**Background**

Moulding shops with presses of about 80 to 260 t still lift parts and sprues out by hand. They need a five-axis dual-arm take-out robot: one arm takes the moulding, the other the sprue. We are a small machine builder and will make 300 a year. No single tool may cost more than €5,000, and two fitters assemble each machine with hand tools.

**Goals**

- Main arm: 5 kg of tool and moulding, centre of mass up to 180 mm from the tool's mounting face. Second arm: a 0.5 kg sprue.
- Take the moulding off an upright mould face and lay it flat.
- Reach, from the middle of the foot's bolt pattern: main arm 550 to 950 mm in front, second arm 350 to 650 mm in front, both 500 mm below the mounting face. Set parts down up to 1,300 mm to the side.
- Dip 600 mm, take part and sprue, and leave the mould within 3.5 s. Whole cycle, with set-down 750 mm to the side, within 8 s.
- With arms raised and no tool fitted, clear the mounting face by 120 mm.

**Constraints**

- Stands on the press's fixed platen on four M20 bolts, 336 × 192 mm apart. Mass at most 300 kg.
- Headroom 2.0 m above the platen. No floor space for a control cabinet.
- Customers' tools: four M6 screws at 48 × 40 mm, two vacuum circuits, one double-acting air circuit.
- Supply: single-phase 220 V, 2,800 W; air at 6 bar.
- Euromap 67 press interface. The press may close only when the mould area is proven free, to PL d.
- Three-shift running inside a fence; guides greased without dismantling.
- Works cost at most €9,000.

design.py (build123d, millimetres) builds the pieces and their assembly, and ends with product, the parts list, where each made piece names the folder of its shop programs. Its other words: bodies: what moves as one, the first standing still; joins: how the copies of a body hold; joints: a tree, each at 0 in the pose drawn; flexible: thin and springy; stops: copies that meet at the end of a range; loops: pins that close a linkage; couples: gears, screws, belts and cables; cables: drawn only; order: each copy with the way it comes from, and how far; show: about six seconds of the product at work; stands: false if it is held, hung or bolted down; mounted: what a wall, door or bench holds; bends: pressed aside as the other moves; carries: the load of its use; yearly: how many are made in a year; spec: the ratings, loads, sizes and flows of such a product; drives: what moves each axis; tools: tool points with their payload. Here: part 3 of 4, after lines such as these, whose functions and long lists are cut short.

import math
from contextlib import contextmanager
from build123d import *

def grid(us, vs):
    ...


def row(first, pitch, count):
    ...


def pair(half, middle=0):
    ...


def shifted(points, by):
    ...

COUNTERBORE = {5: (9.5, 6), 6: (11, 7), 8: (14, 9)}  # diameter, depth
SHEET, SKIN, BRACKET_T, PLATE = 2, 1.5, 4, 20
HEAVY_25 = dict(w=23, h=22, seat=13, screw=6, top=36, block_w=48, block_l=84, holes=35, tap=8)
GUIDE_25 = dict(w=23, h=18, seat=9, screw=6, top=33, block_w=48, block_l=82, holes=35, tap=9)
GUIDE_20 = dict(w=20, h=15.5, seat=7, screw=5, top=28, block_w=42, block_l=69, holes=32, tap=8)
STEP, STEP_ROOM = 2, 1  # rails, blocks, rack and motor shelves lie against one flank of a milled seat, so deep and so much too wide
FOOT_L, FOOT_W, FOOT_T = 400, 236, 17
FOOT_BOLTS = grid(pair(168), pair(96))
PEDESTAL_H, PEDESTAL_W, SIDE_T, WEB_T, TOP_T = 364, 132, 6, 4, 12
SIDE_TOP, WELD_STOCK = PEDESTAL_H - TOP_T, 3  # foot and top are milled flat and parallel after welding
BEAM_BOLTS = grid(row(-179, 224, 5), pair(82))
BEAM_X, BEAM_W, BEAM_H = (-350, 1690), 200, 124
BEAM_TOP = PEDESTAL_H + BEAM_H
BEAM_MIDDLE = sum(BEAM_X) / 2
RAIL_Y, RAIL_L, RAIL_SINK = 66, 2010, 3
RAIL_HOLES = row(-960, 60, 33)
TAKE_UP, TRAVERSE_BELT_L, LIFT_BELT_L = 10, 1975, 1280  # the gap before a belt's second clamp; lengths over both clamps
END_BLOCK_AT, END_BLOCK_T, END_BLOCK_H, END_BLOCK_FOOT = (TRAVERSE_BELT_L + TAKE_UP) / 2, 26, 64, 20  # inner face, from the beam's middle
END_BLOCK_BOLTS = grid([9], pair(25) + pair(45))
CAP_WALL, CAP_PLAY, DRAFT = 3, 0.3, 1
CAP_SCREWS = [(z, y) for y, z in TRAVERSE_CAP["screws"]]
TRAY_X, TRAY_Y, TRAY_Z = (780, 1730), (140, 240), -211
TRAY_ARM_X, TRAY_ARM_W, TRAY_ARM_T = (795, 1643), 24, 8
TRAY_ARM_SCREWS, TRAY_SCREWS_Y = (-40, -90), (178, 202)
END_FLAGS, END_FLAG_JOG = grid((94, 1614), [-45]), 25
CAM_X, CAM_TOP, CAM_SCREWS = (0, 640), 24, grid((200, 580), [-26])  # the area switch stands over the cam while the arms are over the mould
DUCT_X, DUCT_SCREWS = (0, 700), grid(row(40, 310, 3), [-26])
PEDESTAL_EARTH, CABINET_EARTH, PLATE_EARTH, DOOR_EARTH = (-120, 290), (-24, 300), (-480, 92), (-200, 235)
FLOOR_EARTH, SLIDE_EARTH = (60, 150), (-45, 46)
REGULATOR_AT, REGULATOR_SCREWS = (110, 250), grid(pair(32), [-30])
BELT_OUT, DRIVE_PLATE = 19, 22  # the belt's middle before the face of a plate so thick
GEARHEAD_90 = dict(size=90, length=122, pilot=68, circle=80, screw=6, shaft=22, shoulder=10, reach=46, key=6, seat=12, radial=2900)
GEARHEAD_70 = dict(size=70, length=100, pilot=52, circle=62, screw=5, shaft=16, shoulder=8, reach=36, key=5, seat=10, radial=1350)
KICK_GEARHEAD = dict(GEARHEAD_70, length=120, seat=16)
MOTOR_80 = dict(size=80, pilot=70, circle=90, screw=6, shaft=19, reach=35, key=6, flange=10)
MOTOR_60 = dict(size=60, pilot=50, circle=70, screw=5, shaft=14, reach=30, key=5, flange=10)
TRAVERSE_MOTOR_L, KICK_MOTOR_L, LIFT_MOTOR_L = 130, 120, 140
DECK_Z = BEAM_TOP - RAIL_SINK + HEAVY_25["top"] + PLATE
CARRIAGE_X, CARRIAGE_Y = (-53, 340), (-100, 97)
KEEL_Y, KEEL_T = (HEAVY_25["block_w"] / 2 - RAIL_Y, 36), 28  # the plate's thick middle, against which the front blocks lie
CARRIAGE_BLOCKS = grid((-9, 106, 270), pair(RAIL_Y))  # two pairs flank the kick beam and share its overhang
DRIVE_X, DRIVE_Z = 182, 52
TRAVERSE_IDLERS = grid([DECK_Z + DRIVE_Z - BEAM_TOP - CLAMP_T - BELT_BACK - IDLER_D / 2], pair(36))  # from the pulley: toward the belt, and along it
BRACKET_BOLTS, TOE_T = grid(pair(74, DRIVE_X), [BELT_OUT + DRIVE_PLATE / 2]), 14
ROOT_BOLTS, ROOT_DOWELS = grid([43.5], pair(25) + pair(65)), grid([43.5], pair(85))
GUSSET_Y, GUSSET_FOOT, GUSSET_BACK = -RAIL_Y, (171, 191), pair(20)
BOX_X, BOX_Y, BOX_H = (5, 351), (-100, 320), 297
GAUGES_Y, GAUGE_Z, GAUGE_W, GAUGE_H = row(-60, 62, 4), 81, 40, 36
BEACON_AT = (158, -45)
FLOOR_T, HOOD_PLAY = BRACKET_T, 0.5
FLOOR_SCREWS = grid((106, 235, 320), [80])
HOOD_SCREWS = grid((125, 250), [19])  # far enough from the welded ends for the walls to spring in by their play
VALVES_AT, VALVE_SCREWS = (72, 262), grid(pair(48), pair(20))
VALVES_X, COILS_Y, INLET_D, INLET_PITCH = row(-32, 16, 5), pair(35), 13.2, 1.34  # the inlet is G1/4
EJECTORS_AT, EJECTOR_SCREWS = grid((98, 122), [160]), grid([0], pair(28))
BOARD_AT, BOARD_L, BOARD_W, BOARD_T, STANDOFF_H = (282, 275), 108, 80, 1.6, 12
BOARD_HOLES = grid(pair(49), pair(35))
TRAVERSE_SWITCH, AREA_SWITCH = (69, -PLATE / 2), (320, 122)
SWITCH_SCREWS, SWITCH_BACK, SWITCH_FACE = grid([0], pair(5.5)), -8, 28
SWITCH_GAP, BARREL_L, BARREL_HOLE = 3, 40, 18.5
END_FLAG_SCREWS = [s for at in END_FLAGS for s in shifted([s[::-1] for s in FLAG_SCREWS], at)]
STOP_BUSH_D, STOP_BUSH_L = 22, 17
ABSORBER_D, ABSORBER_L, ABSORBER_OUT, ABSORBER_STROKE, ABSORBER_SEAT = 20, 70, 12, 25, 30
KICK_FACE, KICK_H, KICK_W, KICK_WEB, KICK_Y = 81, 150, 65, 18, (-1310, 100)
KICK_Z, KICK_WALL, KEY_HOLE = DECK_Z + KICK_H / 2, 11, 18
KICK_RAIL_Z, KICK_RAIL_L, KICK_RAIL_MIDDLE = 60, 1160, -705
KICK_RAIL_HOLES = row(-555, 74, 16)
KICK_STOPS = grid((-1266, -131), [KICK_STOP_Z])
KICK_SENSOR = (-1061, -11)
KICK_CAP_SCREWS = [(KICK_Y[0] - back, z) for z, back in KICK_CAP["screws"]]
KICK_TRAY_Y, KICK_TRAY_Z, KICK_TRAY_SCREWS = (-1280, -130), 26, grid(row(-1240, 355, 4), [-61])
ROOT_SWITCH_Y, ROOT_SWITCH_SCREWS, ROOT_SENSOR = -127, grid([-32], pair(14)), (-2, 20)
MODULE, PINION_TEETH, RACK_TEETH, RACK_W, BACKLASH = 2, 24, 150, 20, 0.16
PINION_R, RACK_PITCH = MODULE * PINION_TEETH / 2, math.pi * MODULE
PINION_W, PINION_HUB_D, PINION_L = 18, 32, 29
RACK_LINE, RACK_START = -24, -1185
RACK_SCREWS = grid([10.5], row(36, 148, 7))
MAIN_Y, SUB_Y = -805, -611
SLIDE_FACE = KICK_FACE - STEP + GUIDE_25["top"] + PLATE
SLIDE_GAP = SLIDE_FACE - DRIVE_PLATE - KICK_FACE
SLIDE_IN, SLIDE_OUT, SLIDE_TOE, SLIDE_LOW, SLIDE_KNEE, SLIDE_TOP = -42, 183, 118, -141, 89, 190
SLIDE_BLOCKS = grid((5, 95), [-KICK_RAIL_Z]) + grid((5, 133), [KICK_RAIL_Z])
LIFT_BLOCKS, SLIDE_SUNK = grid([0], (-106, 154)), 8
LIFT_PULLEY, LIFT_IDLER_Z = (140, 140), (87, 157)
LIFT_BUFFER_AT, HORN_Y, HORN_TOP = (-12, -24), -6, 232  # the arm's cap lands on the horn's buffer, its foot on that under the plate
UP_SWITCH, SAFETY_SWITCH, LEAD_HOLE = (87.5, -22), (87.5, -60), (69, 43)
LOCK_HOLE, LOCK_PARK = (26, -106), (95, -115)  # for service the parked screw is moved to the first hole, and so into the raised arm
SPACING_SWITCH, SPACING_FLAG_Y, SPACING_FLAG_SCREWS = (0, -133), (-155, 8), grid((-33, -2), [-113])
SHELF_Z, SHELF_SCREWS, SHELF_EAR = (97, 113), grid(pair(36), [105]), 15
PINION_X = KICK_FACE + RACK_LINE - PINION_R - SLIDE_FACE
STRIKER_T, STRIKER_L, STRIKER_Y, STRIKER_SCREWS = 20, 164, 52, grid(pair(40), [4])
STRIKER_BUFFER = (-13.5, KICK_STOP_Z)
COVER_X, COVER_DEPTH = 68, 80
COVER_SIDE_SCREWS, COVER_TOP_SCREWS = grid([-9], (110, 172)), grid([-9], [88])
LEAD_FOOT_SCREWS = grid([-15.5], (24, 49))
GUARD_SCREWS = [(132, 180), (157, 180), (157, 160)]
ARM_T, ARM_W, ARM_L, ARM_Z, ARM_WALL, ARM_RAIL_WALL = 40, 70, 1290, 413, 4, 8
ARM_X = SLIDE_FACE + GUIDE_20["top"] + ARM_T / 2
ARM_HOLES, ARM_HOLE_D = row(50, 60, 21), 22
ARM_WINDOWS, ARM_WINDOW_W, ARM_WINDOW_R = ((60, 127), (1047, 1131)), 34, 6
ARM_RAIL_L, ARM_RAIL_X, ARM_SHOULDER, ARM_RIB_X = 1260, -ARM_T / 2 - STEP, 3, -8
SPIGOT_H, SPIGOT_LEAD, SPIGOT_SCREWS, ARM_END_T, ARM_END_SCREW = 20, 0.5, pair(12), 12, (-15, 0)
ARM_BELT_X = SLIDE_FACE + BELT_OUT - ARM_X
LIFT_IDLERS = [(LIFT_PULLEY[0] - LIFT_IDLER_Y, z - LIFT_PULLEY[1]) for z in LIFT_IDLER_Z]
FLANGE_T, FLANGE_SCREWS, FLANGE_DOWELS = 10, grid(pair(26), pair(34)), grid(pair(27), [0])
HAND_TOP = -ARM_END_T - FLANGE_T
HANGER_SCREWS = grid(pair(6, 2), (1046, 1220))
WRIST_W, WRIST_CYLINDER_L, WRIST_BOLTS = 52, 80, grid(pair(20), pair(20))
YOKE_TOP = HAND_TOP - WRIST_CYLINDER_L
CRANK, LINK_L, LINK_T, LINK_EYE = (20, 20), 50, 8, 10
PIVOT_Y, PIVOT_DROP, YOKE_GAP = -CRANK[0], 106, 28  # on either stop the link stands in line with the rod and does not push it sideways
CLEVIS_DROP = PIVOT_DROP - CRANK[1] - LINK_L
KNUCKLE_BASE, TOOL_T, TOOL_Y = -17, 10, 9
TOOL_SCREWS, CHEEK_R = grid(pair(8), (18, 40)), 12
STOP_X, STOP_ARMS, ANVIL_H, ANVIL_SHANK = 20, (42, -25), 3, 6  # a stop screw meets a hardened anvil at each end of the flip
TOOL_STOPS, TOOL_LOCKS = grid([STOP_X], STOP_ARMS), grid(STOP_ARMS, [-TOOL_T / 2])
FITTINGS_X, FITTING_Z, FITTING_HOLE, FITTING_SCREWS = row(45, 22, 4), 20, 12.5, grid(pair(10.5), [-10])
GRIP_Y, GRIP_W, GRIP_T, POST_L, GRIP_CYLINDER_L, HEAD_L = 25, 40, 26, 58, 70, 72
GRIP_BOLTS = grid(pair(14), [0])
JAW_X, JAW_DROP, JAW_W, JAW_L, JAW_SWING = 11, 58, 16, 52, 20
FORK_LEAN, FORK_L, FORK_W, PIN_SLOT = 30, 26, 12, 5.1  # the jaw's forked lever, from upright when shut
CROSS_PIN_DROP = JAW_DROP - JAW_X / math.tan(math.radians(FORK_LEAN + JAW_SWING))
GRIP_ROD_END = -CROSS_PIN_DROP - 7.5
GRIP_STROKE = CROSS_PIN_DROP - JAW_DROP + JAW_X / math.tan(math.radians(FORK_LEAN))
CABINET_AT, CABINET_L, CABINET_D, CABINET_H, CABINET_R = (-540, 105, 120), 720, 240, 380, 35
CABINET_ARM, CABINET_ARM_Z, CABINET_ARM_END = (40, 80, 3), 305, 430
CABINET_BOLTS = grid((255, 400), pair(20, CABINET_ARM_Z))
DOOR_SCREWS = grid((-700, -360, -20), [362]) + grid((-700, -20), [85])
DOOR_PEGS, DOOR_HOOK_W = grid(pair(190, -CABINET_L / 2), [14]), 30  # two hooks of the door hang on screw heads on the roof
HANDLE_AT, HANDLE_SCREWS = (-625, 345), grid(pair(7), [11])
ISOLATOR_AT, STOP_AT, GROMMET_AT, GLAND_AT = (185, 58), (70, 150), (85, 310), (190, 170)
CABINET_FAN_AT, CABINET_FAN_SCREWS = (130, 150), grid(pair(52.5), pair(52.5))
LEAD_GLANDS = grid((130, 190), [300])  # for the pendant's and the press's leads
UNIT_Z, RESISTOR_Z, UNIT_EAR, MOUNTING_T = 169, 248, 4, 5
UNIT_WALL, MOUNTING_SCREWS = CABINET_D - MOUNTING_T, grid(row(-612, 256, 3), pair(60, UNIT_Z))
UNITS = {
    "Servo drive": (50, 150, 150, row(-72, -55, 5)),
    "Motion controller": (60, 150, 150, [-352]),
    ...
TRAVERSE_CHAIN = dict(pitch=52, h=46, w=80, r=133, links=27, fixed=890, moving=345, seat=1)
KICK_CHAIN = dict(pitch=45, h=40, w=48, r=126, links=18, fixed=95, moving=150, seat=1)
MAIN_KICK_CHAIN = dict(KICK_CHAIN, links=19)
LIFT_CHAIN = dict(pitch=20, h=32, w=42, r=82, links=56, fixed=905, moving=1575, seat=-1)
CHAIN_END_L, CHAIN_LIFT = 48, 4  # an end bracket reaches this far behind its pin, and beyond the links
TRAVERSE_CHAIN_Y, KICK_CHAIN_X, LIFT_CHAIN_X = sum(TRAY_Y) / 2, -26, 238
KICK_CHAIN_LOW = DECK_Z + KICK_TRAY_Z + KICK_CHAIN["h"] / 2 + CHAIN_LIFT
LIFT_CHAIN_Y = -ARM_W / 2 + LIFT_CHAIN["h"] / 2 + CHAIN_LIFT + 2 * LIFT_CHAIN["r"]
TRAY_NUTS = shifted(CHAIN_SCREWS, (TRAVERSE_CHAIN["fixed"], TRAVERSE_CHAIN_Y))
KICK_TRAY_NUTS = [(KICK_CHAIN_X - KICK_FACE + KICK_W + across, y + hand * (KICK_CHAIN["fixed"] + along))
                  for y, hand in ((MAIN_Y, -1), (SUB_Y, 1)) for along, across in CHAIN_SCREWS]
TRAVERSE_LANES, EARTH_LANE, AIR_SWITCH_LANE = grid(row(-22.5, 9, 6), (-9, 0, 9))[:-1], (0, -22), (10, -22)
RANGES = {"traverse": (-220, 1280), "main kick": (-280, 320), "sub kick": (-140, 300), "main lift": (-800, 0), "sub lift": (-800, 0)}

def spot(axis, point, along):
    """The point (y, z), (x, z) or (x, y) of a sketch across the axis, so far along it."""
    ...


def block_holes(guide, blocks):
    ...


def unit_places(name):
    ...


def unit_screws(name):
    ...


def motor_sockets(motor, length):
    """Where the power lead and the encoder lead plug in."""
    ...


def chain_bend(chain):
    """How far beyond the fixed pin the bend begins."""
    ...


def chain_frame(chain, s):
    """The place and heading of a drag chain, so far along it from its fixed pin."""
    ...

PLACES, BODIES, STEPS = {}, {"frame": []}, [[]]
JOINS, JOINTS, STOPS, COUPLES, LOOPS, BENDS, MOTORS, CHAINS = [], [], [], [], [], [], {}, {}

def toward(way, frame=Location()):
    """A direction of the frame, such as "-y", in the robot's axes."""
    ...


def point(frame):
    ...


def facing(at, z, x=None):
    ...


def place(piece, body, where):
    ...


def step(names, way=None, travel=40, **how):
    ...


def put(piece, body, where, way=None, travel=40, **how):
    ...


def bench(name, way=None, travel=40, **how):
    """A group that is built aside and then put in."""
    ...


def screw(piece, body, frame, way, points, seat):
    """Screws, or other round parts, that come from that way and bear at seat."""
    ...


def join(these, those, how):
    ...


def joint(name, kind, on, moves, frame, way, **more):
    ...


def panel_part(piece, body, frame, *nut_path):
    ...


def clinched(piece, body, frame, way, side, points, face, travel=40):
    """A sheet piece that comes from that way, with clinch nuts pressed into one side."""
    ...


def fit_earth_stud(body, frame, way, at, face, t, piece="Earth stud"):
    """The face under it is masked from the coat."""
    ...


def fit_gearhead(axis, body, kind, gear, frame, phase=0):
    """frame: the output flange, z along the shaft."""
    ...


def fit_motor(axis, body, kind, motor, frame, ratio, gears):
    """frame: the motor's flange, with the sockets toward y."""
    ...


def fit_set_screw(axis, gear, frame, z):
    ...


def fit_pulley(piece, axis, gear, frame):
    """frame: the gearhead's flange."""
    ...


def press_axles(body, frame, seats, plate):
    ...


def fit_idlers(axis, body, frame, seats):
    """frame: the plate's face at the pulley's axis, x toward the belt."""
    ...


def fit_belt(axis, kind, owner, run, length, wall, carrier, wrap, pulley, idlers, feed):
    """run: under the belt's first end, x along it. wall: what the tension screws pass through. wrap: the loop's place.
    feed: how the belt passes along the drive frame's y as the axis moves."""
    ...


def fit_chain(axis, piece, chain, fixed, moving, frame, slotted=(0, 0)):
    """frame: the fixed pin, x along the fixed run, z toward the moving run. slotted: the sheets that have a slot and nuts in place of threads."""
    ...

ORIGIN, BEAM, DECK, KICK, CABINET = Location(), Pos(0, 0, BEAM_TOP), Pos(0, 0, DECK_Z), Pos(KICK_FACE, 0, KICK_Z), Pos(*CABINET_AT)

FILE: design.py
TRAVERSE_DRIVE = DECK * facing((DRIVE_X, BELT_OUT, DRIVE_Z), "-y", "-z")
TRAVERSE_GEAR = DECK * facing((DRIVE_X, BELT_OUT + GEARHEAD_90["seat"], DRIVE_Z), "-y", "+x")
SIDES = {"sub": (1, SUB_Y), "main": (-1, MAIN_Y)}


def build_base():
    foot = put("Foot plate", "frame", ORIGIN)
    sides = put("Pedestal back", "frame", Pos(0, PEDESTAL_W / 2 - SIDE_T, 0), "+z")
    webs = put("Belly web", "frame", ORIGIN, "-y", 200) + put("Spine web", "frame", ORIGIN, "-y", 200)
    sides = sides + put("Pedestal side", "frame", Pos(0, -PEDESTAL_W / 2, 0), "-y", 80)
    top = put("Pedestal top", "frame", Pos(0, 0, SIDE_TOP), "+z")
    join(sides, foot + webs + top, "weld")  # MAG fillets
    join(webs, foot + top, "weld")
    screw("Platen bolt", "frame", ORIGIN, "+z", FOOT_BOLTS, FOOT_T)
    put("Traverse beam", "frame", BEAM, "+z")
    screw("Cap screw M12x30", "frame", ORIGIN, "-z", BEAM_BOLTS, SIDE_TOP)
    put("Traverse rail", "frame", [BEAM * Pos(BEAM_MIDDLE, y, -RAIL_SINK) for y in pair(RAIL_Y)], "+z")
    screw("Cap screw M6x25", "frame", BEAM * Pos(BEAM_MIDDLE, 0, -RAIL_SINK), "+z", grid(RAIL_HOLES, pair(RAIL_Y)), HEAVY_25["seat"])


def build_carriage():
    c = "carriage"
    joint("traverse", "slide", "frame", c, BEAM * Pos(DRIVE_X, -RAIL_Y, HEAVY_25["h"] - RAIL_SINK), "+x", range=RANGES["traverse"])
    with bench(c, "-x", 720):
        plate = put("Carriage plate", c, DECK)
        join(screw("Dowel pin 10x24", c, DECK, "+z", ROOT_DOWELS, -14), plate, "press")
        put("Traverse block", c, [BEAM * Pos(x, y, -RAIL_SINK) * Rot(0, 0, 180 * (x < 0)) for x, y in CARRIAGE_BLOCKS], "-z")
        screw("Cap screw M6x20", c, DECK, "+z", block_holes(HEAVY_25, CARRIAGE_BLOCKS), -COUNTERBORE[6][1])
        for way, x in zip(("-x", "+x"), CARRIAGE_X):
            end = DECK * facing((x, 0, -KEEL_T / 2), way, "+y")
            step(place("Shock absorber", c, end * Pos(0, 0, ABSORBER_OUT)) + place("Shock absorber rod", c, end * Pos(0, 0, ABSORBER_OUT - 19)), way, ABSORBER_L)
            put("Absorber nut", c, end, way)
    put("Kick beam", c, KICK, "+z")
    put("Cap screw M10x30", c, [DECK * Pos(*at, KICK_WALL) for at in ROOT_BOLTS], "+z", KICK_H + 30)
    put("Root gusset", c, DECK * Pos(KICK_FACE, GUSSET_Y, 0), "+z", 160)
    screw("Cap screw M8x30", c, KICK, "-x", grid([GUSSET_Y], GUSSET_BACK), -KICK_WEB)
    screw("Cap screw M8x30", c, DECK, "+z", grid(GUSSET_FOOT, [GUSSET_Y]), TOE_T)
    with bench("traverse drive", "+z", 60):
        press_axles(c, TRAVERSE_DRIVE, TRAVERSE_IDLERS, put("Motor bracket", c, DECK * Pos(DRIVE_X, BELT_OUT, 0)))
        gears = fit_gearhead("traverse", c, "Traverse gearhead", GEARHEAD_90, TRAVERSE_GEAR)
        fit_motor("traverse", c, "Traverse", MOTOR_80, TRAVERSE_GEAR * Pos(0, 0, -GEARHEAD_90["length"]), 8, gears)
        wheels = fit_pulley("Traverse pulley", "traverse", GEARHEAD_90, TRAVERSE_GEAR), fit_idlers("traverse", c, TRAVERSE_DRIVE, TRAVERSE_IDLERS)
    screw("Cap screw M8x30", c, DECK, "+z", BRACKET_BOLTS, TOE_T)
    put("Kick rail", c, [KICK * facing((-STEP, KICK_RAIL_MIDDLE, z), "+x", "+y") for z in pair(KICK_RAIL_Z)], "+x")
    screw("Cap screw M6x20", c, KICK * Pos(-STEP, KICK_RAIL_MIDDLE, 0), "+x", grid(KICK_RAIL_HOLES, pair(KICK_RAIL_Z)), GUIDE_25["seat"])
    rack = KICK * Pos(RACK_LINE, RACK_START, KICK_H / 2 - STEP)
    put("Rack", c, rack, "+z")
    screw("Cap screw M5x25", c, rack, "+z", RACK_SCREWS, RACK_W - COUNTERBORE[5][1])
    fit_barrel_switch("Home switch", KICK * facing((0, *KICK_SENSOR), "+x", "+y"), SLIDE_GAP - STRIKER_T, KICK_WEB)
    for end in (BEAM * Pos(BEAM_MIDDLE, 0, 0) * Rot(0, 0, a) * Pos(END_BLOCK_AT, 0, 0) for a in (0, 180)):
        put("End block", "frame", end, "+z")
        screw("Cap screw M8x25", "frame", end, "+z", END_BLOCK_BOLTS, END_BLOCK_FOOT - COUNTERBORE[8][1])
    fit_belt("traverse", "Traverse", "frame", BEAM * Pos(BEAM_MIDDLE - END_BLOCK_AT, 0, 0), TRAVERSE_BELT_L, END_BLOCK_T, c, TRAVERSE_DRIVE * Pos(0, 0, BELT_OUT), *wheels, -1)


def fit_barrel_switch(piece, frame, target, wall):
    """frame: the wall's face; the two nuts set the gap to the target."""
    put(piece, "carriage", frame * Pos(0, 0, target - SWITCH_GAP), toward("+z", frame))
    put("Switch nut", "carriage", frame, toward("+z", frame))
    put("Switch nut", "carriage", frame * Pos(0, 0, -wall) * Rot(180, 0, 0), toward("-z", frame), 20)


def slide_frames(side):
    hand, y = SIDES[side]
    slide = Pos(SLIDE_FACE, y, KICK_Z)
    pulley = slide * Pos(0, hand * LIFT_PULLEY[0], LIFT_PULLEY[1])
    return dict(slide=slide, arm=Pos(ARM_X, y, ARM_Z), lift=pulley * facing((-GEARHEAD_70["seat"], 0, 0), "+x", "+y"),
                drive=pulley * facing((0, 0, 0), "+x", "-y" if hand > 0 else "+y"), kick=slide * facing((PINION_X, 0, SHELF_Z[1]), "-z", "-y"))


def handed(points, hand, index=0):
    return [tuple(c * hand if k == index else c for k, c in enumerate(p)) for p in points]


def build_slide(side):
    (hand, y), at, s, kick, lift = SIDES[side], slide_frames(side), f"{side} slide", f"{side} kick", f"{side} lift"
    slide, (outward, inward), idlers = at["slide"], ("+y", "-y")[::hand], handed(LIFT_IDLERS, -hand, 1)
    makes_room = {"main kick": RANGES["main kick"][0]} if side == "sub" else {"sub kick": RANGES["sub kick"][1]}  # the slides share their rails
    joint(kick, "slide", "carriage", s, KICK * Pos(GUIDE_25["h"] - STEP, y, KICK_RAIL_Z), "+y", range=RANGES[kick], after=makes_room)
    with bench(s, "-y", y - KICK_Y[0] + 200):
        press_axles(s, at["drive"], idlers, put(f"{side.title()} slide plate", s, slide))
        # Every block's grease nipple looks toward the plate's nearest edge
        put("Guide block 25", s, [KICK * facing((-STEP, y + hand * v, z), "+x", outward if v > STRIKER_Y else inward) for v, z in SLIDE_BLOCKS], "-x")
        screw("Cap screw M6x20", s, slide, "+x", handed(block_holes(GUIDE_25, SLIDE_BLOCKS), hand), -SLIDE_SUNK)
        striker = slide * Pos(-DRIVE_PLATE, hand * STRIKER_Y, 0)
        put("Striker", s, striker, "-x")
        screw("Cap screw M6x25", s, striker, "+x", STRIKER_SCREWS, DRIVE_PLATE - SLIDE_SUNK)
        for way, end in zip(("-y", "+y"), pair(STRIKER_L / 2)):
            screw("Buffer", s, striker, way, [STRIKER_BUFFER], end)
        put("Guide block 20", s, [slide * facing((GUIDE_20["top"] - STEP, v, z), "-x", "+z" if z > 0 else "-z") for v, z in LIFT_BLOCKS], "+x")
        screw("Cap screw M5x20", s, slide, "-x", block_holes(GUIDE_20, LIFT_BLOCKS), COUNTERBORE[5][1] - DRIVE_PLATE)
        gears = fit_gearhead(lift, s, "Lift gearhead", GEARHEAD_70, at["lift"])
        fit_motor(lift, s, lift.capitalize(), MOTOR_60, at["lift"] * Pos(0, 0, -GEARHEAD_70["length"]), 5, gears)
        wheels = fit_pulley("Pulley", lift, GEARHEAD_70, at["lift"]), fit_idlers(lift, s, at["drive"], idlers)
        for way, edge in (("-z", SLIDE_LOW), ("+z", HORN_TOP)):
            screw("Lift buffer", s, slide, way, handed([LIFT_BUFFER_AT], hand, 1), edge)
        screw("Locking screw M8x60", s, slide, "-x", handed([LOCK_PARK], hand), -DRIVE_PLATE)
        for piece, (v, z) in (("Limit switch", UP_SWITCH), ("Safety switch", SAFETY_SWITCH)):
            fit_switch(s, slide * facing((0, hand * v, z), "+x", inward), piece)
        if side == "main":
            fit_switch(s, slide * facing((-DRIVE_PLATE, *SPACING_SWITCH), "-x", "+z"))
        else:
            put("Spacing flag", s, slide, "-x")
            screw("Button screw M4x8", s, slide, "-x", SPACING_FLAG_SCREWS, -DRIVE_PLATE - SHEET)
    with bench(f"{kick} drive", "-x", 120):
        put("Motor shelf", s, slide * Pos(PINION_X, 0, SHELF_Z[1]))
        phase = 90 + math.degrees(math.remainder(RACK_START - y, RACK_PITCH) / PINION_R)
        gears = fit_gearhead(kick, s, "Kick gearhead", KICK_GEARHEAD, at["kick"], 90 - phase)
        seat = slide * Pos(PINION_X, 0, SHELF_Z[1] - KICK_GEARHEAD["shoulder"] - PINION_L) * Rot(0, 0, phase)
        pinion = put("Pinion", f"{kick} shaft", seat, "-z")
        fit_set_screw(kick, KICK_GEARHEAD, seat, (PINION_W + PINION_L) / 2)
        COUPLES.append({"follows": f"{kick} shaft", "drive": kick, "ratio": math.degrees(1 / PINION_R), "between": pinion + ["Rack-1"]})
        fit_motor(kick, s, "Kick", MOTOR_60, at["kick"] * Pos(0, 0, -KICK_GEARHEAD["length"]), 8, gears)
    screw("Cap screw M6x30", s, slide, "-x", SHELF_SCREWS, -PLATE - SHELF_EAR)
    return wheels


def fit_switch(body, frame, piece="Limit switch"):
    put(piece, body, frame, toward("+z", frame), 20)
    screw("Cap screw M3x25", body, frame, "+z", SWITCH_SCREWS, 18)


def fit_pin(piece, body, frame, way, points, into):
    length = int(piece.rpartition("x")[2])
    join(put(piece, body, [frame * facing(spot(way[1], p, -length / 2), way) for p in points], way, length + 20), into, "press")


WRIST = Pos(ARM_X, MAIN_Y, ARM_Z + YOKE_TOP)
PIVOT = WRIST * Pos(0, PIVOT_Y, -PIVOT_DROP)
GRIPPER = Pos(ARM_X, SUB_Y + GRIP_Y, ARM_Z + HAND_TOP - POST_L - GRIP_CYLINDER_L)


def fit_flange(piece, body, arm, screws, bolts):
    with bench(piece.lower(), "+z"):
        plate = put(piece, body, arm)
        join(screw("Dowel pin 5x16", body, arm, "+z", FLANGE_DOWELS, HAND_TOP + 1), plate, "press")
    screw(screws, body, arm, "+z", bolts, -ARM_END_T - COUNTERBORE[5][1])


def build_wrist(arm):
    a, crank, clevis = "main arm", PIVOT * Pos(0, *CRANK), WRIST * Pos(0, 0, -CLEVIS_DROP)
    rod = place("Wrist rod", "wrist rod", WRIST)
    MOTORS["wrist"] = step(place("Wrist cylinder", a, WRIST) + rod)
    with bench("link", "-z", 25):
        link = put("Wrist link", "wrist link", crank)
        join(screw("Link bush", "wrist link", crank, "+x", grid([0], (0, LINK_L)), -LINK_T / 2), link, "press")
    fit_pin("Dowel pin 8x16", "wrist rod", clevis, "+x", [(0, 0)], rod)
    with bench("yoke", "-z", 110):
        yoke = put("Wrist yoke", a, WRIST)
        anvils = [screw("Anvil", a, PIVOT, way, [(STOP_X, abs(reach))], -CHEEK_R)[0] for way, reach in zip(("-z", "-y"), STOP_ARMS)]
        join(anvils, yoke, "press")
    with bench("knuckle", "-z", 50):
        knuckle = put("Wrist knuckle", "hand", PIVOT)
        for way, x in (("+x", 1.5), ("-x", -1.5)):
            join(put("Pivot bush", "hand", PIVOT * facing((x, 0, 0), way), way, 20), knuckle, "press")
        put("Tool plate", "hand", PIVOT * Pos(0, 0, KNUCKLE_BASE), "-z")
        screw("Cap screw M5x12", "hand", PIVOT, "-z", TOOL_SCREWS, KNUCKLE_BASE - TOOL_T + COUNTERBORE[5][1])
        stops = screw("Stop screw", "hand", PIVOT, "-z", TOOL_STOPS, -CHEEK_R - ANVIL_H - 10)
        screw("Lock screw", "hand", PIVOT * Pos(0, 0, KNUCKLE_BASE), "+x", TOOL_LOCKS, STOP_X + 4 + 5.99)
    STOPS.extend({"joint": "wrist", "at": angle, "between": [stop, anvil]} for angle, stop, anvil in zip((0, 90), stops, anvils))
    fit_pin("Dowel pin 8x26", "hand", crank, "+x", [(0, 0)], knuckle)
    fit_pin("Dowel pin 10x50", a, PIVOT, "+x", [(0, 0)], yoke)
    fit_flange("Wrist flange", a, arm, "Cap screw M5x100", WRIST_BOLTS)
    with bench("air fittings", "+x", 40):
        put("Fitting bracket", a, WRIST)
        put("Bulkhead fitting", a, [WRIST * Pos(x, 0, FITTING_Z) for x in FITTINGS_X], "+z")
        put("Fitting nut", a, [WRIST * facing((x, 0, FITTING_Z - BRACKET_T), "-z") for x in FITTINGS_X], "-z")
    screw("Button screw M4x10", a, WRIST, "+x", FITTING_SCREWS, WRIST_W / 2 + BRACKET_T)
    joint("wrist", "hinge", a, "hand", PIVOT, "-x", range=[0, 90])
    joint("wrist rod", "slide", a, "wrist rod", WRIST, "-z", range=[0, 2 * CRANK[1]])
    joint("wrist link", "hinge", "wrist rod", "wrist link", clevis, "+x")
    LOOPS.append({"between": ["wrist link", "hand"], "at": point(crank), "axis": toward("+x")})

def build_gripper(arm):
    a = "sub arm"
    MOTORS["jaws"] = step(place("Gripper cylinder", a, GRIPPER) + place("Gripper rod", "gripper rod", GRIPPER))
    head = put("Gripper head", a, GRIPPER, "-z", 80)
    screw("Cap screw M5x20", a, GRIPPER, "-z", GRIP_BOLTS, -12)
    screw("Dowel pin 5x26", "gripper rod", GRIPPER, "+y", [(0, -CROSS_PIN_DROP)], -GRIP_T / 2)
    screw("Pin screw", "gripper rod", GRIPPER, "-z", [(0, 0)], GRIP_ROD_END + 0.01)
    joint("gripper rod", "slide", a, "gripper rod", GRIPPER, "+z", range=[0, GRIP_STROKE])
    for name, body, turn in (("jaws", "right jaw", 0), ("left jaw", "left jaw", 180)):
        jaw = GRIPPER * Rot(0, 0, turn) * Pos(JAW_X, 0, -JAW_DROP) * Rot(0, -JAW_SWING, 0)
        fork = toward("+x", jaw * Rot(0, 90 - FORK_LEAN, 0))
        put("Gripper jaw", body, jaw, fork, 45)
        joint(name, "hinge", a, body, jaw, "+y", range=[0, JAW_SWING])
        LOOPS.append({"between": [body, "gripper rod"], "type": "slot", "at": point(GRIPPER * Pos(0, 0, -CROSS_PIN_DROP)), "axis": toward("+y"), "along": fork})
    fit_pin("Dowel pin 5x26", a, GRIPPER, "+y", grid(pair(JAW_X), [-JAW_DROP]), head)
    put("Gripper post", a, GRIPPER * Pos(0, 0, GRIP_CYLINDER_L + POST_L), "+z")
    fit_flange("Gripper flange", a, arm, "Cap screw M5x70", shifted(GRIP_BOLTS, (0, GRIP_Y)))


def fit_arm_end(piece, body, end, way):
    out = int(way[0] + "1")
    put(piece, body, end, way)
    screw("Cap screw M8x30", body, end, way, [ARM_END_SCREW], out * ARM_END_T)
    screw("Cap screw M6x20", body, end, "+x", grid(SPIGOT_SCREWS, [-out * SPIGOT_H / 2]), ARM_T / 2)


def build_arm(side, pulley, idlers):
    (hand, _), at, a, s, lift, title = SIDES[side], slide_frames(side), f"{side} arm", f"{side} slide", f"{side} lift", side.title()
    arm, (outward, inward) = at["arm"], ("+y", "-y")[::hand]
    joint(lift, "slide", s, a, at["slide"] * Pos(GUIDE_20["top"] - STEP, 0, 0), "+z", range=RANGES[lift])
    with bench(a, "+z", 420):
        put("Arm beam", a, arm)
        put("Arm rail", a, arm * facing((ARM_RAIL_X, 0, ARM_L / 2), "-x", "+z"), "-x")
        screw("Cap screw M5x16", a, arm, "-x", grid([0], ARM_HOLES), ARM_RAIL_X - GUIDE_20["seat"])
        fit_arm_end(f"{title} arm cap", a, arm * Pos(0, 0, ARM_L), "+z")
        put(f"{title} chain hanger", a, arm, inward)
        screw("Button screw M4x6", a, arm, inward, HANGER_SCREWS, -hand * (ARM_W / 2 + SHEET))
    fit_arm_end(f"{title} arm foot", a, arm, "-z")
    fit_belt(lift, "Lift", a, arm * facing((ARM_BELT_X, hand * ARM_W / 2, 0), outward, "+z"), LIFT_BELT_L, ARM_END_T,
             s, at["drive"] * Pos(0, 0, BELT_OUT) * Rot(90 + 90 * hand, 0, 0), pulley, idlers, -hand)
    with bench(f"{side} hand", "-z", 40):
        (build_wrist if side == "main" else build_gripper)(arm)
    for out, points in ((-150, FLANGE_SCREWS[:2]), (150, FLANGE_SCREWS[2:])):
        put("Cap screw M6x20", a, [arm * facing((*p, HAND_TOP), "-z") for p in points], path=[[0, 0, -60], [out, 0, 0]])


def dress_slide(side):
    (hand, y), slide, s, title = SIDES[side], slide_frames(side)["slide"], f"{side} slide", side.title()
    cover, (outward, inward) = slide * Pos(COVER_X, 0, 0), ("+y", "-y")[::hand]
    with bench(f"{side} lead bracket", "+z", 20):
        put(f"{title} lead bracket", s, slide)
        fit_earth_stud(s, slide, "+z", (SLIDE_EARTH[0], hand * SLIDE_EARTH[1]), SLIDE_TOP + BRACKET_T, BRACKET_T)
    put("Button screw M5x12", s, [slide * Pos(*p, SLIDE_TOP + BRACKET_T) for p in handed(LEAD_FOOT_SCREWS, hand, 1)], path=[[0, 0, 120], [0, hand * 200, 0]])
    with bench(f"{side} cover", "+x", 90):
        put(f"{title} cover", s, cover)
        put(f"{title} chain guard", s, cover, "+x")
        screw("Button screw M4x6", s, cover, "-x", handed(GUARD_SCREWS, hand), -SHEET)
    screw("Button screw M4x8", s, slide, outward, COVER_SIDE_SCREWS, hand * (SLIDE_OUT + SHEET))
    screw("Button screw M4x8", s, slide, "+z", handed(COVER_TOP_SCREWS, hand, 1), SLIDE_TOP + SHEET)
    fit_chain(f"{side} kick", f"{title} kick chain", MAIN_KICK_CHAIN if side == "main" else KICK_CHAIN, "carriage", s,
              facing((KICK_CHAIN_X, y + hand * KICK_CHAIN["fixed"], KICK_CHAIN_LOW), "+z", outward))
    fit_chain(f"{side} lift", "Lift chain", LIFT_CHAIN, s, f"{side} arm",
              facing((LIFT_CHAIN_X, y + hand * LIFT_CHAIN_Y, LIFT_CHAIN["fixed"]), inward, "+z"), (BRACKET_T, SHEET))


def dress_carriage():
    c = "carriage"
    screw("Stop bush", c, KICK, "+x", KICK_STOPS, 0)
    screw("Cap screw M10x35", c, KICK, "+x", KICK_STOPS, STOP_BUSH_L)
    put("Kick cap", c, KICK * facing((0, KICK_Y[0], 0), "-y", "+z") * Rot(DRAFT, 0, 0), "-y")
    screw("Button screw M5x10", c, KICK, "+x", KICK_CAP_SCREWS, CAP_WALL)
    clinched("Kick tray", c, KICK * Pos(-KICK_W, 0, -KICK_H / 2), "-x", "-z", KICK_TRAY_NUTS, KICK_TRAY_Z - SHEET)
    screw("Button screw M4x10", c, KICK, "-x", KICK_TRAY_SCREWS, -KICK_W - SHEET)
    bracket = KICK * Pos(0, ROOT_SWITCH_Y, KICK_H / 2)
    with bench("root switch", "+z", 40):
        put("Switch bracket", c, bracket)
        fit_barrel_switch("Home switch", bracket * facing((-SHEET, *ROOT_SENSOR), "+x", "+y"), SLIDE_GAP + SHEET, SHEET)
    screw("Button screw M4x8", c, bracket, "+z", ROOT_SWITCH_SCREWS, SHEET)
    fit_switch(c, DECK * facing((CARRIAGE_X[1], *TRAVERSE_SWITCH), "+x", "+y"))
    with bench("box floor", "+y", 260):
        put("Box floor", c, DECK)
        fit_barrel_switch("Area switch", DECK * facing((*AREA_SWITCH, 0), "-z", "+x"), DECK_Z - BEAM_TOP - CAM_TOP, FLOOR_T)
    floor = DECK * Pos(0, 0, FLOOR_T)
    screw("Button screw M5x12", c, floor, "+z", FLOOR_SCREWS, 0)
    fit_earth_stud(c, floor, "+z", FLOOR_EARTH, 0, FLOOR_T)
    with bench("valves", "+z"):
        put("Valve manifold", c, floor * Pos(*VALVES_AT))
        screw("Check valve", c, floor * Pos(*VALVES_AT), "-y", [(0, 10)], -28)
    screw("Cap screw M4x25", c, floor, "+z", shifted(VALVE_SCREWS, VALVES_AT), 20)
    put("Vacuum ejector", c, [floor * Pos(*at) for at in EJECTORS_AT], "+z")
    screw("Cap screw M3x25", c, floor, "+z", [s for at in EJECTORS_AT for s in shifted(EJECTOR_SCREWS, at)], 20)
    board = floor * Pos(*BOARD_AT, STANDOFF_H)
    screw("Standoff", c, board, "+z", BOARD_HOLES, -STANDOFF_H)
    put("Valve board", c, board, "+z")
    screw("Cap screw M3x6", c, board, "+z", BOARD_HOLES, BOARD_T)


def dress_beam():
    f, back = "frame", BEAM_W / 2
    for end in (BEAM * Pos(BEAM_X[1], 0, 0), BEAM * Pos(BEAM_X[0], 0, 0) * Rot(0, 0, 180)):
        put("Traverse cap", f, end * facing((0, 0, -BEAM_H), "+x", "+y") * Rot(DRAFT, 0, 0), toward("+x", end), 50)
        screw("Button screw M5x10", f, end, "-z", CAP_SCREWS, -BEAM_H - CAP_WALL)
    put("Tray arm", f, [BEAM * Pos(x, 0, 0) for x in TRAY_ARM_X], "+y")
    screw("Cap screw M6x20", f, BEAM, "+y", grid(TRAY_ARM_X, TRAY_ARM_SCREWS), back + TRAY_ARM_T)
    clinched("Traverse tray", f, BEAM, "+z", "-z", TRAY_NUTS, TRAY_Z)
    screw("Button screw M4x8", f, BEAM, "+z", grid(TRAY_ARM_X, TRAY_SCREWS_Y), TRAY_Z + SHEET)
    put("Switch flag", f, [BEAM * facing(spot("y", at, back), "+y", "+z") for at in END_FLAGS], "+y", 20)
    screw("Button screw M5x12", f, BEAM, "+y", END_FLAG_SCREWS, back + BRACKET_T)
    put("Cable duct", f, BEAM, "+y")
    screw("Button screw M5x10", f, BEAM, "+y", DUCT_SCREWS, back + SHEET)
    put("Area cam", f, BEAM, "+y", 20)
    screw("Button screw M5x12", f, BEAM, "+y", CAM_SCREWS, back + 2 * SHEET)
    put("Air regulator", f, Pos(REGULATOR_AT[0], PEDESTAL_W / 2 + 27, REGULATOR_AT[1]), "+y")
    screw("Button screw M5x10", f, ORIGIN, "+y", shifted(REGULATOR_SCREWS, REGULATOR_AT), PEDESTAL_W / 2 + 3)
    low = BEAM_TOP + TRAY_Z + SHEET + CHAIN_LIFT + TRAVERSE_CHAIN["h"] / 2
    fit_chain("traverse", "Traverse chain", TRAVERSE_CHAIN, f, "carriage", Pos(TRAVERSE_CHAIN["fixed"], TRAVERSE_CHAIN_Y, low))


def build_hood():
    c = "carriage"
    with bench("hood", "+z", 180):
        hood = put("Hood", c, DECK)
        ends = put("Hood front", c, DECK * Pos(0, BOX_Y[0], 0), "-y") + put("Hood back", c, DECK * Pos(0, BOX_Y[1] - SKIN, 0), "+y")
        join(hood, ends, "weld")  # TIG corner seams, ground flush
        join(put("Pressure switch", c, [DECK * facing((BOX_X[1], y, GAUGE_Z), "+x", "+y") for y in GAUGES_Y[:2]], "+x"), hood, "snap")
        panel_part("Beacon", c, DECK * Pos(*BEACON_AT, BOX_H), [0, 0, -150], [0, 120, -160])
    for way, x in zip(("-x", "+x"), BOX_X):
        screw("Button screw M4x6", c, DECK, way, HOOD_SCREWS, x)


def build_cabinet():
    f = "frame"
    with bench("cabinet", "+y", 30):
        arm = put("Cabinet arm", f, CABINET * Pos(0, 0, CABINET_ARM_Z))
        join(arm, put("Cabinet pad", f, CABINET, "-y"), "weld")  # MAG stitches, as are the seams below
        shell = put("Cabinet shell", f, CABINET, "+y", 60)
        back = clinched("Cabinet back", f, CABINET * Pos(0, CABINET_D, 0), "+y", "-z", shifted(DOOR_PEGS, (0, -CABINET_D)), CABINET_H, 260)
        front = clinched("Cabinet frame", f, CABINET, "-y", "+y", DOOR_SCREWS, 0)
        join(shell, arm + back + front, "weld")
        join(front, arm + back, "weld")
    put("Cap screw M10x20", f, [CABINET * facing(spot("y", at, CABINET_ARM[2]), "+y") for at in CABINET_BOLTS], "+y", 65)
    put("Cabinet fan", f, CABINET * facing((SKIN - CABINET_L, *CABINET_FAN_AT), "+x", "+y"), path=[[80, 0, 0], [0, -220, 0]])
    screw("Button screw M4x10", f, CABINET, "-x", shifted(CABINET_FAN_SCREWS, CABINET_FAN_AT), -CABINET_L)
    for piece, at in (("Isolator", ISOLATOR_AT), ("Cable gland", GLAND_AT), ("Stop button", STOP_AT)):
        panel_part(piece, f, CABINET * facing((0, *at), "+x", "+y"), [-70, 0, 0], [-20, 0, UNIT_Z - at[1]], [0, -CABINET_D, 0])
    for at in LEAD_GLANDS[::-1]:
        panel_part("Cable gland", f, CABINET * facing((-CABINET_L, *at), "-x", "+y"), [70, 0, 0], [20, 0, UNIT_Z - at[1]], [0, -CABINET_D, 0])
    put("Mounting plate", f, CABINET * Pos(0, UNIT_WALL, 0), "-y", CABINET_D + 10)
    screw("Button screw M4x6", f, CABINET, "+y", MOUNTING_SCREWS, CABINET_D + SHEET)
    fit_earth_stud(f, CABINET, "-y", PLATE_EARTH, UNIT_WALL, MOUNTING_T + SHEET, "Long earth stud")
    for name in UNITS:
        put(name, f, [CABINET * at for at in unit_places(name)], "-y", CABINET_D + 10)
        screw("Button screw M4x8", f, CABINET, "-y", unit_screws(name), UNIT_WALL - UNIT_EAR)
    fit_earth_stud(f, CABINET, "-y", CABINET_EARTH, CABINET_D, SHEET)
    screw("Earth stud", f, ORIGIN, "+y", [PEDESTAL_EARTH], PEDESTAL_W / 2)
    join(put("Grommet", f, CABINET * facing((0, *GROMMET_AT), "+x", "+y"), "+x", 10), shell, "snap")
    screw("Cap screw M4x6", f, CABINET, "+z", DOOR_PEGS, CABINET_H + SHEET)
    with bench("door", path=[[0, 0, 5], [0, -40, 0]]):
        put("Cabinet door", f, CABINET * Pos(0, -SHEET, 0))
        put("Door handle", f, CABINET * Pos(HANDLE_AT[0], -2 * SHEET, HANDLE_AT[1]), "-y")
        screw("Button screw M4x8", f, CABINET, "+y", shifted(HANDLE_SCREWS, HANDLE_AT), -SHEET)
        fit_earth_stud(f, CABINET, "-y", DOOR_EARTH, -2 * SHEET, SHEET)
    screw("Button screw M4x6", f, CABINET, "-y", DOOR_SCREWS, -2 * SHEET)


build_base()
build_carriage()
WHEELS = {side: build_slide(side) for side in SIDES}
for side in SIDES:
    build_arm(side, *WHEELS[side])
dress_carriage()
for side in SIDES:
    dress_slide(side)
dress_beam()
build_cabinet()
build_hood()

# ---------------------------------------------------------------- cables and air tubes
CABLES = []
LANES = {"traverse": iter(TRAVERSE_LANES), **{f"{side} kick": iter(grid(row(-12, 8, 4), row(-10.5, 7, 4))) for side in SIDES},
         **{f"{side} lift": iter(grid((-8, 0, 8), (-7, 0, 7))) for side in SIDES}}
FLOOR_STUD = [(*FLOOR_EARTH, DECK_Z + FLOOR_T + 2.5), (*FLOOR_EARTH, 690)]
# The valve board has a keyed socket for each coil and each sensor
INPUT_SOCKETS, OUTPUT_SOCKETS = (grid(row(-39.6, 7.2, 12), [y]) for y in (33.5, -34.5))
SUPPLY_SOCKET, BUS_SOCKET = (-47, -15), (48, -8)
SOCKETS = {"supply": iter([SUPPLY_SOCKET]), "bus": iter([BUS_SOCKET]), "valves": iter(OUTPUT_SOCKETS), "sensors": iter(INPUT_SOCKETS)}


def laid(body, *corners):
    """Cable points along straight runs, with a bend at each corner."""
    corners, through = [Vector(c) for c in corners], []
    for k, (a, b) in enumerate(zip(corners, corners[1:])):
        way, leg = (b - a).normalized(), min(28, (b - a).length / 2)
        start, end = a + way * leg * (k > 0), b - way * leg * (k < len(corners) - 2)
        through += [[body, [round(c, 1) for c in p], [round(c, 3) for c in way]] for p in ([start, end] if (end - start).length > 5 else [start])]
    return through


def in_chain(axis, lane):
    """A cable's points from the fixed end bracket round the bend to the moving one."""
    chain, fixed, moving, frame = CHAINS[axis]
    stations = row(chain_bend(chain), math.pi * chain["r"] / 4, 5) + [chain["links"] * chain["pitch"] + CHAIN_END_L]
    frames = [(moving if s > 0 else fixed, frame * chain_frame(chain, s)) for s in [-CHAIN_END_L] + stations]
    return [[body, point(at * Pos(0, *lane)), toward("+x", at)] for body, at in frames]


def before(through, *corners):
    return laid(through[0][0], *corners, through[0][1])[:-1] + through


def after(through, *corners):
    return through + laid(through[-1][0], through[-1][1], *corners)[1:]


def cable(d, colour, through):
    CABLES.append({"d": d, "finish": f"{colour} plastic", "through": through})


def terminal(name, upper, k=0, across=0):
    """A socket of a unit in the cabinet, and the corner before it."""
    _, depth, height, _ = UNITS[name]
    x, y, z = point(CABINET * unit_places(name)[k] * Pos(across, 6 - depth, (height if upper else -height) / 4))
    return [(x, y, z), (x, y - 34, z)]


def on_board(kind):
    """The next free socket of that kind, and the corner above it."""
    x, y, z = point(DECK * Pos(*BOARD_AT, FLOOR_T + STANDOFF_H + BOARD_T) * Pos(*next(SOCKETS[kind])))
    return [(x, y, z), (x, y, 690)]


def cabinet_stud(at, y, out):
    return [point(CABINET * Pos(at[0], y + off, at[1])) for off in (0, out)]


def to_carriage(*start):
    """From the cabinet along the duct and through the traverse chain, ending upward in the box."""
    a, b = lane = next(LANES["traverse"])
    y, chain = TRAVERSE_CHAIN_Y + a, in_chain("traverse", lane)
    duct = [(720, 140 + a, 430 + b), (785, y, chain[0][1][2])]
    if start[-1][0] < CABINET_AT[0]:
        duct = [(*start[-1][:2], 360), (start[-1][0], y, 430 + b), (-110, y, 430 + b), (-20, 140 + a, 430 + b)] + duct
    return before(chain, *start, *duct), [(262 + b, y, chain[-1][1][2]), (262 + b, y, 672 + b)], lane


def to_slide(side, through, corners, lane):
    """On along the kick beam's open back and through that slide's chain."""
    (a, b), chain = lane, in_chain(f"{side} kick", next(LANES[f"{side} kick"]))
    x, y, z = chain[0][1]
    turn = [(30 + b, y + 130, KICK_Z + a), (x, y + 45, z)] if side == "main" else [(30 + b, y - 90, KICK_Z + a), (x, y - 90, z)]
    way = [*corners, (30 + b, TRAVERSE_CHAIN_Y + a, corners[-1][2]), (30 + b, 125, KICK_Z + a), *turn]
    return (after(through, *way, chain[0][1])[:-1] + chain) if through else before(chain, *way)


def to_arm(side, start, lane):
    """From the box through the kick chain, over the slide's cover, through the lift chain and down inside the arm, ending before its lower window."""
    (hand, y), through = SIDES[side], to_slide(side, None, start, lane)
    across, up = next(LANES[f"{side} lift"])
    chain, (x, _, z) = in_chain(f"{side} lift", (across, up)), through[-1][1]
    inside, outside, window, level = y + hand * (48 + up), y + hand * (100 - up), SLIDE_FACE - 24 - up, 840 + across
    entry, leaves = chain[0][1], chain[-1][1]
    way = [(x, inside, z), (40, inside, level), (window, inside, level), (window, outside, level), (entry[0], outside, level - 12), (*entry[:2], level - 12)]
    through = after(through, *way, entry)[:-1] + chain
    x, high = ARM_X + 2 + across, ARM_Z + ARM_WINDOWS[1][0] + 36 + across
    return through, [(*leaves[:2], high), (x, y + up, high), (x, y + up, ARM_Z + ARM_WINDOWS[0][1] + 5)]


def wire_motor(drive, frame, gear, motor, length, side=None):
    for upper, (socket, d) in enumerate(zip(motor_sockets(motor, length), (7, 6))):
        through, corners, lane = to_carriage(*terminal("Servo drive", upper, drive))
        plug, near = (point(frame * Pos(0, off, -gear["length"]) * Pos(*socket)) for off in (0, 40))
        if side:
            through = to_slide(side, through, corners, lane)
            x, _, z = through[-1][1]
            y = SIDES[side][1] + SIDES[side][0] * 60
            corners = [(x, y, z), (near[0], y, z)] if near[2] > plug[2] else [(x, y, z), (*near[:2], z + 30)]
        cable(d, "black", after(through, *corners, near, plug))


wire_motor(0, TRAVERSE_GEAR, GEARHEAD_90, MOTOR_80, TRAVERSE_MOTOR_L)
for first, side in ((1, "main"), (3, "sub")):
    wire_motor(first, slide_frames(side)["kick"], KICK_GEARHEAD, MOTOR_60, KICK_MOTOR_L, side)
    wire_motor(first + 1, slide_frames(side)["lift"], GEARHEAD_70, MOTOR_60, LIFT_MOTOR_L, side)


def down_the_slide(side, through, *way):
    """From the kick chain's end through the lead bracket's window, and clipped down the slide plate's back."""
    (hand, y), (x, _, z), back = SIDES[side], through[-1][1], -DRIVE_PLATE - 3
    corners = [(x - SLIDE_FACE, 46, z - KICK_Z), (-38, 46, 238), (-38, 80, 238), (back, 80, 170), (back, LEAD_HOLE[0], 110), *way]
    return after(through, *[(SLIDE_FACE + u, y + hand * v, KICK_Z + w) for u, v, w in corners])


def to_up_switch(side, through, switch, off):
    v, w = LEAD_HOLE[0] + off, LEAD_HOLE[1] - 5
    return down_the_slide(side, through, (-DRIVE_PLATE - 8, v, w), (12, v, w), (9, 125 - 2 * off, 10), (9, 125 - 2 * off, switch[1]), (9, switch[0] - SWITCH_BACK, switch[1]))


def wire_interlock():
    """The switches that tell the press that the mould area is free go straight to the safety relay."""
    for side, across in zip(SIDES, (-8, 0)):
        cable(5, "yellow", to_up_switch(side, to_slide(side, *to_carriage(*terminal("Safety relay", True, across=across))), SAFETY_SWITCH, -2))
    through, corners, _ = to_carriage(*terminal("Safety relay", True, across=8))
    cable(5, "yellow", after(through, *corners, (*AREA_SWITCH, corners[-1][2]), (*AREA_SWITCH, BEAM_TOP + CAM_TOP + SWITCH_GAP + BARREL_L)))


def wire_box():
    top = DECK_Z + FLOOR_T
    for unit, socket in (("Motion controller", "bus"), ("Power supply", "supply")):
        through, corners, _ = to_carriage(*terminal(unit, True, across=-7))
        cable(6, "grey", after(through, *corners, *on_board(socket)[::-1]))
    through, corners, _ = to_carriage(*cabinet_stud(PLATE_EARTH, UNIT_WALL - 2.5, -180))
    cable(4, "green", after(through, *corners, *FLOOR_STUD[::-1]))
    x, y, z = REGULATOR_AT[0], PEDESTAL_W / 2 + 27, REGULATOR_AT[1]
    cable(8, "blue", laid("frame", (x - 62, y, z), (x - 120, y, z)))  # from the shop's air line
    through, corners, _ = to_carriage((x + 46, y, z), (x + 100, y, z), (x + 160, 200, 380), (x + 230, 200, 470), (x + 330, 165, 470))
    cable(8, "blue", after(through, *corners, (VALVES_AT[0], 178, corners[-1][2]), (VALVES_AT[0], 178, top + 10), (VALVES_AT[0], VALVES_AT[1] - 54, top + 10)))
    for coil in shifted(grid(VALVES_X, COILS_Y), VALVES_AT):
        cable(3, "grey", laid("carriage", *on_board("valves"), (*coil, 690), (*coil, top + 54)))
    cable(4, "grey", laid("carriage", *on_board("valves"), (*BEACON_AT, 750), (*BEACON_AT, DECK_Z + BOX_H - 16)))
    for k, (at, y) in enumerate(zip(EJECTORS_AT, GAUGES_Y)):
        gauge = [(BOX_X[1] - 70, y, DECK_Z + GAUGE_Z), (BOX_X[1] - 30, y, DECK_Z + GAUGE_Z)]
        cable(6, "blue", laid("carriage", *valve_port(3 + k, 0), (at[0], at[1] + 11, 650), (at[0], at[1] + 11, top + 42)))
        cable(4, "blue", laid("carriage", (at[0], at[1] - 34, top + 10), (at[0], 90, top + 10), (at[0], 90, 700), (gauge[0][0], y, 700), *[(u, v, w - 8) for u, v, w in gauge]))
        cable(4, "grey", laid("carriage", *on_board("sensors"), (gauge[0][0], y, 690), *gauge))
    x, y, z = CARRIAGE_X[1] + 5, TRAVERSE_SWITCH[0] + SWITCH_BACK, DECK_Z + TRAVERSE_SWITCH[1]
    cable(4, "grey", laid("carriage", *on_board("sensors"), (x - 20, y - 22, 690), (x, y - 22, z + 60), (x, y - 22, z), (x, y, z)))
    channel = [*on_board("sensors"), (44, 190, 690), (44, 125, KICK_Z)]
    back = KICK_FACE + SLIDE_GAP - SWITCH_GAP - BARREL_L
    x, y, z = back - STRIKER_T, KICK_SENSOR[0], KICK_Z + KICK_SENSOR[1]
    cable(4, "grey", laid("carriage", *channel, (44, y + 120, KICK_Z), (18, y + 40, z), (18, y, z), (x, y, z)))
    y, z, under = ROOT_SWITCH_Y + ROOT_SENSOR[0], DECK_Z + KICK_H + ROOT_SENSOR[1], DECK_Z - PLATE / 2
    x = (KICK_CHAIN_X + KICK_CHAIN["w"] / 2 + KICK_FACE - KICK_W) / 2  # it rises between the rolling chain and the kick beam's back
    cable(4, "grey", laid("carriage", *on_board("sensors"), (292, 60, 690), (292, -50, 556), (292, -116, 556), (200, -116, under), (x, -116, under),
                          (x, -116, KICK_Z), (x, y, z), (back, y, z)))


def valve_port(valve, port):
    x, y = VALVES_AT[0] + VALVES_X[valve], VALVES_AT[1] + pair(10)[port]
    return [(x, y, DECK_Z + FLOOR_T + 46), (x, y, 650)]


def wire_arms():
    lanes = iter(grid(row(-32, 8, 9), (-10, 0)))
    vacuum = [[(x, y - 11, DECK_Z + FLOOR_T + 42), (x, y - 11, 650)] for x, y in EJECTORS_AT]
    for start, x, colour in zip([valve_port(2, 0), valve_port(2, 1), *vacuum], FITTINGS_X, ("red", "black", "blue", "orange")):
        through, corners = to_arm("main", start, next(lanes))
        x, y, z = point(WRIST * Pos(x, 0, FITTING_Z + 18))
        cable(6, colour, after(through, *corners, (230 + (x - 224) / 4, corners[-1][1], 462), (x, y, z + 50), (x, y, z)))
    for side, valve, frame, ports in (("main", 0, WRIST, [Pos(0, 38, z) for z in (12, 68)] + [Pos(11, 23, 24), Pos(-11, 23, 56)]),
                                      ("sub", 1, GRIPPER * Rot(0, 0, -90), [Pos(0, 32, z) for z in (20, 52)] + [Pos(9, 20, 36)])):
        for k, port in enumerate(ports):
            through, corners = to_arm(side, valve_port(valve, k) if k < 2 else on_board("sensors"), next(lanes))
            near, y = point(frame * port * Pos(0, 20, 0)), corners[-1][1]
            down = [(218, y, 490), (218, y + 20, 400), (218, near[1], near[2] + 8)] if side == "main" else [(208, y - 4, 490), (218, y - 14, 440), (218, y - 4, 380)]
            cable(6 if k < 2 else 4, "blue" if (side, k) == ("sub", 1) else "black", after(through, *corners, *down, near, point(frame * port)))
    for side, (hand, y) in SIDES.items():
        cable(4, "grey", to_up_switch(side, to_slide(side, None, on_board("sensors"), next(lanes)), UP_SWITCH, 2.5))
        through = to_slide(side, None, FLOOR_STUD, next(lanes))
        (x, _, z), stud = through[-1][1], (SLIDE_FACE + SLIDE_EARTH[0], y + hand * SLIDE_EARTH[1])
        cable(4, "green", after(through, (x, stud[1], z), (*stud, z), (*stud, KICK_Z + SLIDE_TOP + BRACKET_T + 2.5)))
    (v, w), back, under = SPACING_SWITCH, -DRIVE_PLATE - 9, -DRIVE_PLATE - 2.5
    way = [(under, 50, 20), (under, 50, SLIDE_LOW), (back, 50, SLIDE_LOW - 20), (back, v, SLIDE_LOW - 20), (back, v, w + SWITCH_BACK)]
    cable(4, "grey", down_the_slide("main", to_slide("main", None, on_board("sensors"), next(lanes)), *way))


def wire_cabinet():
    def wall(at, *xs):
        return [point(CABINET * Pos(x, *at)) for x in xs]

    def link(d, colour, a, b):
        front = min(a[1][1], b[1][1], terminal("Servo drive", True)[1][1] + 8)
        cable(d, colour, laid("frame", a[0], (a[0][0], front, a[0][2]), (b[0][0], front, b[0][2]), b[0]))

    low, breaker = CABINET_AT[2] + ISOLATOR_AT[1], terminal("Circuit breaker", False)
    cable(10, "black", laid("frame", *wall(GLAND_AT, 30, -42), point(CABINET * Pos(-42, ISOLATOR_AT[0], ISOLATOR_AT[1] + 11))))
    cable(8, "black", laid("frame", *wall(ISOLATOR_AT, -60, -100), (*breaker[1][:2], low), *breaker[::-1]))
    link(8, "black", terminal("Circuit breaker", True), terminal("Mains filter", True))
    link(8, "black", terminal("Mains filter", False), terminal("Contactor", False, 1))
    link(5, "black", terminal("Mains filter", False, across=-12), terminal("Power supply", False))
    link(8, "black", terminal("Contactor", True, 1), terminal("Contactor", True))
    link(8, "black", terminal("Contactor", False), terminal("Servo drive", False, 4, -11))
    link(5, "red", terminal("Power supply", True), terminal("Motion controller", False))
    link(4, "red", terminal("Power supply", True, across=5), terminal("Safety relay", False, across=-11))
    link(5, "grey", terminal("Safety relay", False, across=11), terminal("Motion controller", False, across=-14))
    link(5, "yellow", terminal("Safety relay", False, across=6), terminal("Servo drive", True, 4, -6))  # safe torque off, handed on with the drives' bus lead
    for k in range(2):  # each contactor's coil and mirror contact
        link(5, "yellow", terminal("Safety relay", False, across=-6), terminal("Contactor", False, k, 9))
    link(4, "red", terminal("Power supply", True, across=9), terminal("Contactor", True, 1, -9))  # 24 V for the brakes, through both contactors
    link(4, "red", terminal("Contactor", True, 1, 9), terminal("Contactor", True, 0, -9))
    for k in (2, 4):
        link(4, "red", terminal("Contactor", True, 0, 9), terminal("Servo drive", True, k, 6))
    link(5, "white", terminal("Braking resistor", False), terminal("Servo drive", False, 0, 11))
    link(5, "grey", terminal("Motion controller", True, across=14), terminal("Servo drive", True, 4, -11))
    sensed = (REGULATOR_AT[0] + 35, PEDESTAL_W / 2 + 27, REGULATOR_AT[1] + 52)
    grommet = wall(shifted([AIR_SWITCH_LANE], GROMMET_AT)[0], -60, 60)
    socket = terminal("Motion controller", True, across=6)
    cable(4, "grey", laid("frame", *socket, (*socket[1][:2], 370), (socket[1][0], *grommet[0][1:]), *grommet, (-300, 130, 335), (*sensed[:2], 335), sensed))
    for at, across, relay in zip(LEAD_GLANDS, (-16, -1), pair(12)):  # to the pendant, and to the press's Euromap 67 plug
        socket, gland = terminal("Motion controller", True, across=across), wall(at, 90 - CABINET_L, -30 - CABINET_L)
        cable(10, "grey", laid("frame", *socket, (*socket[1][:2], 400), (socket[1][0] - 30, gland[0][1], 400), *gland))
        link(5, "yellow", socket, terminal("Safety relay", True, across=relay))  # the lead's safety cores go from its plug straight to the relay
    for k in range(4):
        link(6, "black", terminal("Servo drive", False, k + 1, 11), terminal("Servo drive", False, k, -11))
        link(5, "grey", terminal("Servo drive", True, k + 1, 11), terminal("Servo drive", True, k, -11))
    cable(5, "yellow", laid("frame", *wall(STOP_AT, -45, -390), *terminal("Safety relay", False)[::-1]))
    for k, colour in enumerate(("red", "black")):
        fan = wall((CABINET_FAN_AT[0], CABINET_FAN_AT[1] + 4 * k), SKIN + 25 - CABINET_L, 70 - CABINET_L)
        cable(2, colour, laid("frame", *fan, *terminal("Power supply", True, across=-9 - 2 * k)[::-1]))
    stud, plate, (foot_x, foot_z) = cabinet_stud(CABINET_EARTH, CABINET_D - 2.5, -30), cabinet_stud(PLATE_EARTH, UNIT_WALL - 2.5, -180), PEDESTAL_EARTH
    cable(4, "green", laid("frame", *stud, (stud[1][0] - 8, plate[1][1] + 50, plate[1][2]), (stud[1][0] - 8, *plate[1][1:]), *plate[::-1]))
    cable(4, "green", laid("frame", *plate, *cabinet_stud(DOOR_EARTH, 6, 36)[::-1]))
    cable(4, "green", laid("frame", *wall(GLAND_AT, 0, -34), *stud[::-1]))
    cable(4, "green", laid("frame", *stud, *wall(shifted([EARTH_LANE], GROMMET_AT)[0], -34, 60), (foot_x, 130, foot_z), (foot_x, PEDESTAL_W / 2 + 3, foot_z)))


wire_interlock()
wire_box()
wire_arms()
wire_cabinet()

# ---------------------------------------------------------------- a take-out cycle
CYCLE = [
    ({"wrist": 90}, 0.4),  # the tool faces the moulding
    ({"main lift": -600, "sub lift": -600}, 0.8),  # down into the open mould
    ({"main kick": -120, "sub kick": 100}, 0.5),
    ({"jaws": JAW_SWING}, 0.2),  # part and sprue are taken
    ({"main kick": 0, "sub kick": 0}, 0.5),
    ({"main lift": 0, "sub lift": 0}, 0.8),
    ({"traverse": 760, "wrist": 0}, 1.2),  # out over the conveyor
    ({"main lift": -450, "jaws": 0}, 0.6),
    ({"main lift": 0}, 0.6),
    ({"traverse": 0}, 1.2),
]


def copies(piece, part):
    return [at * part for at in PLACES[piece]]
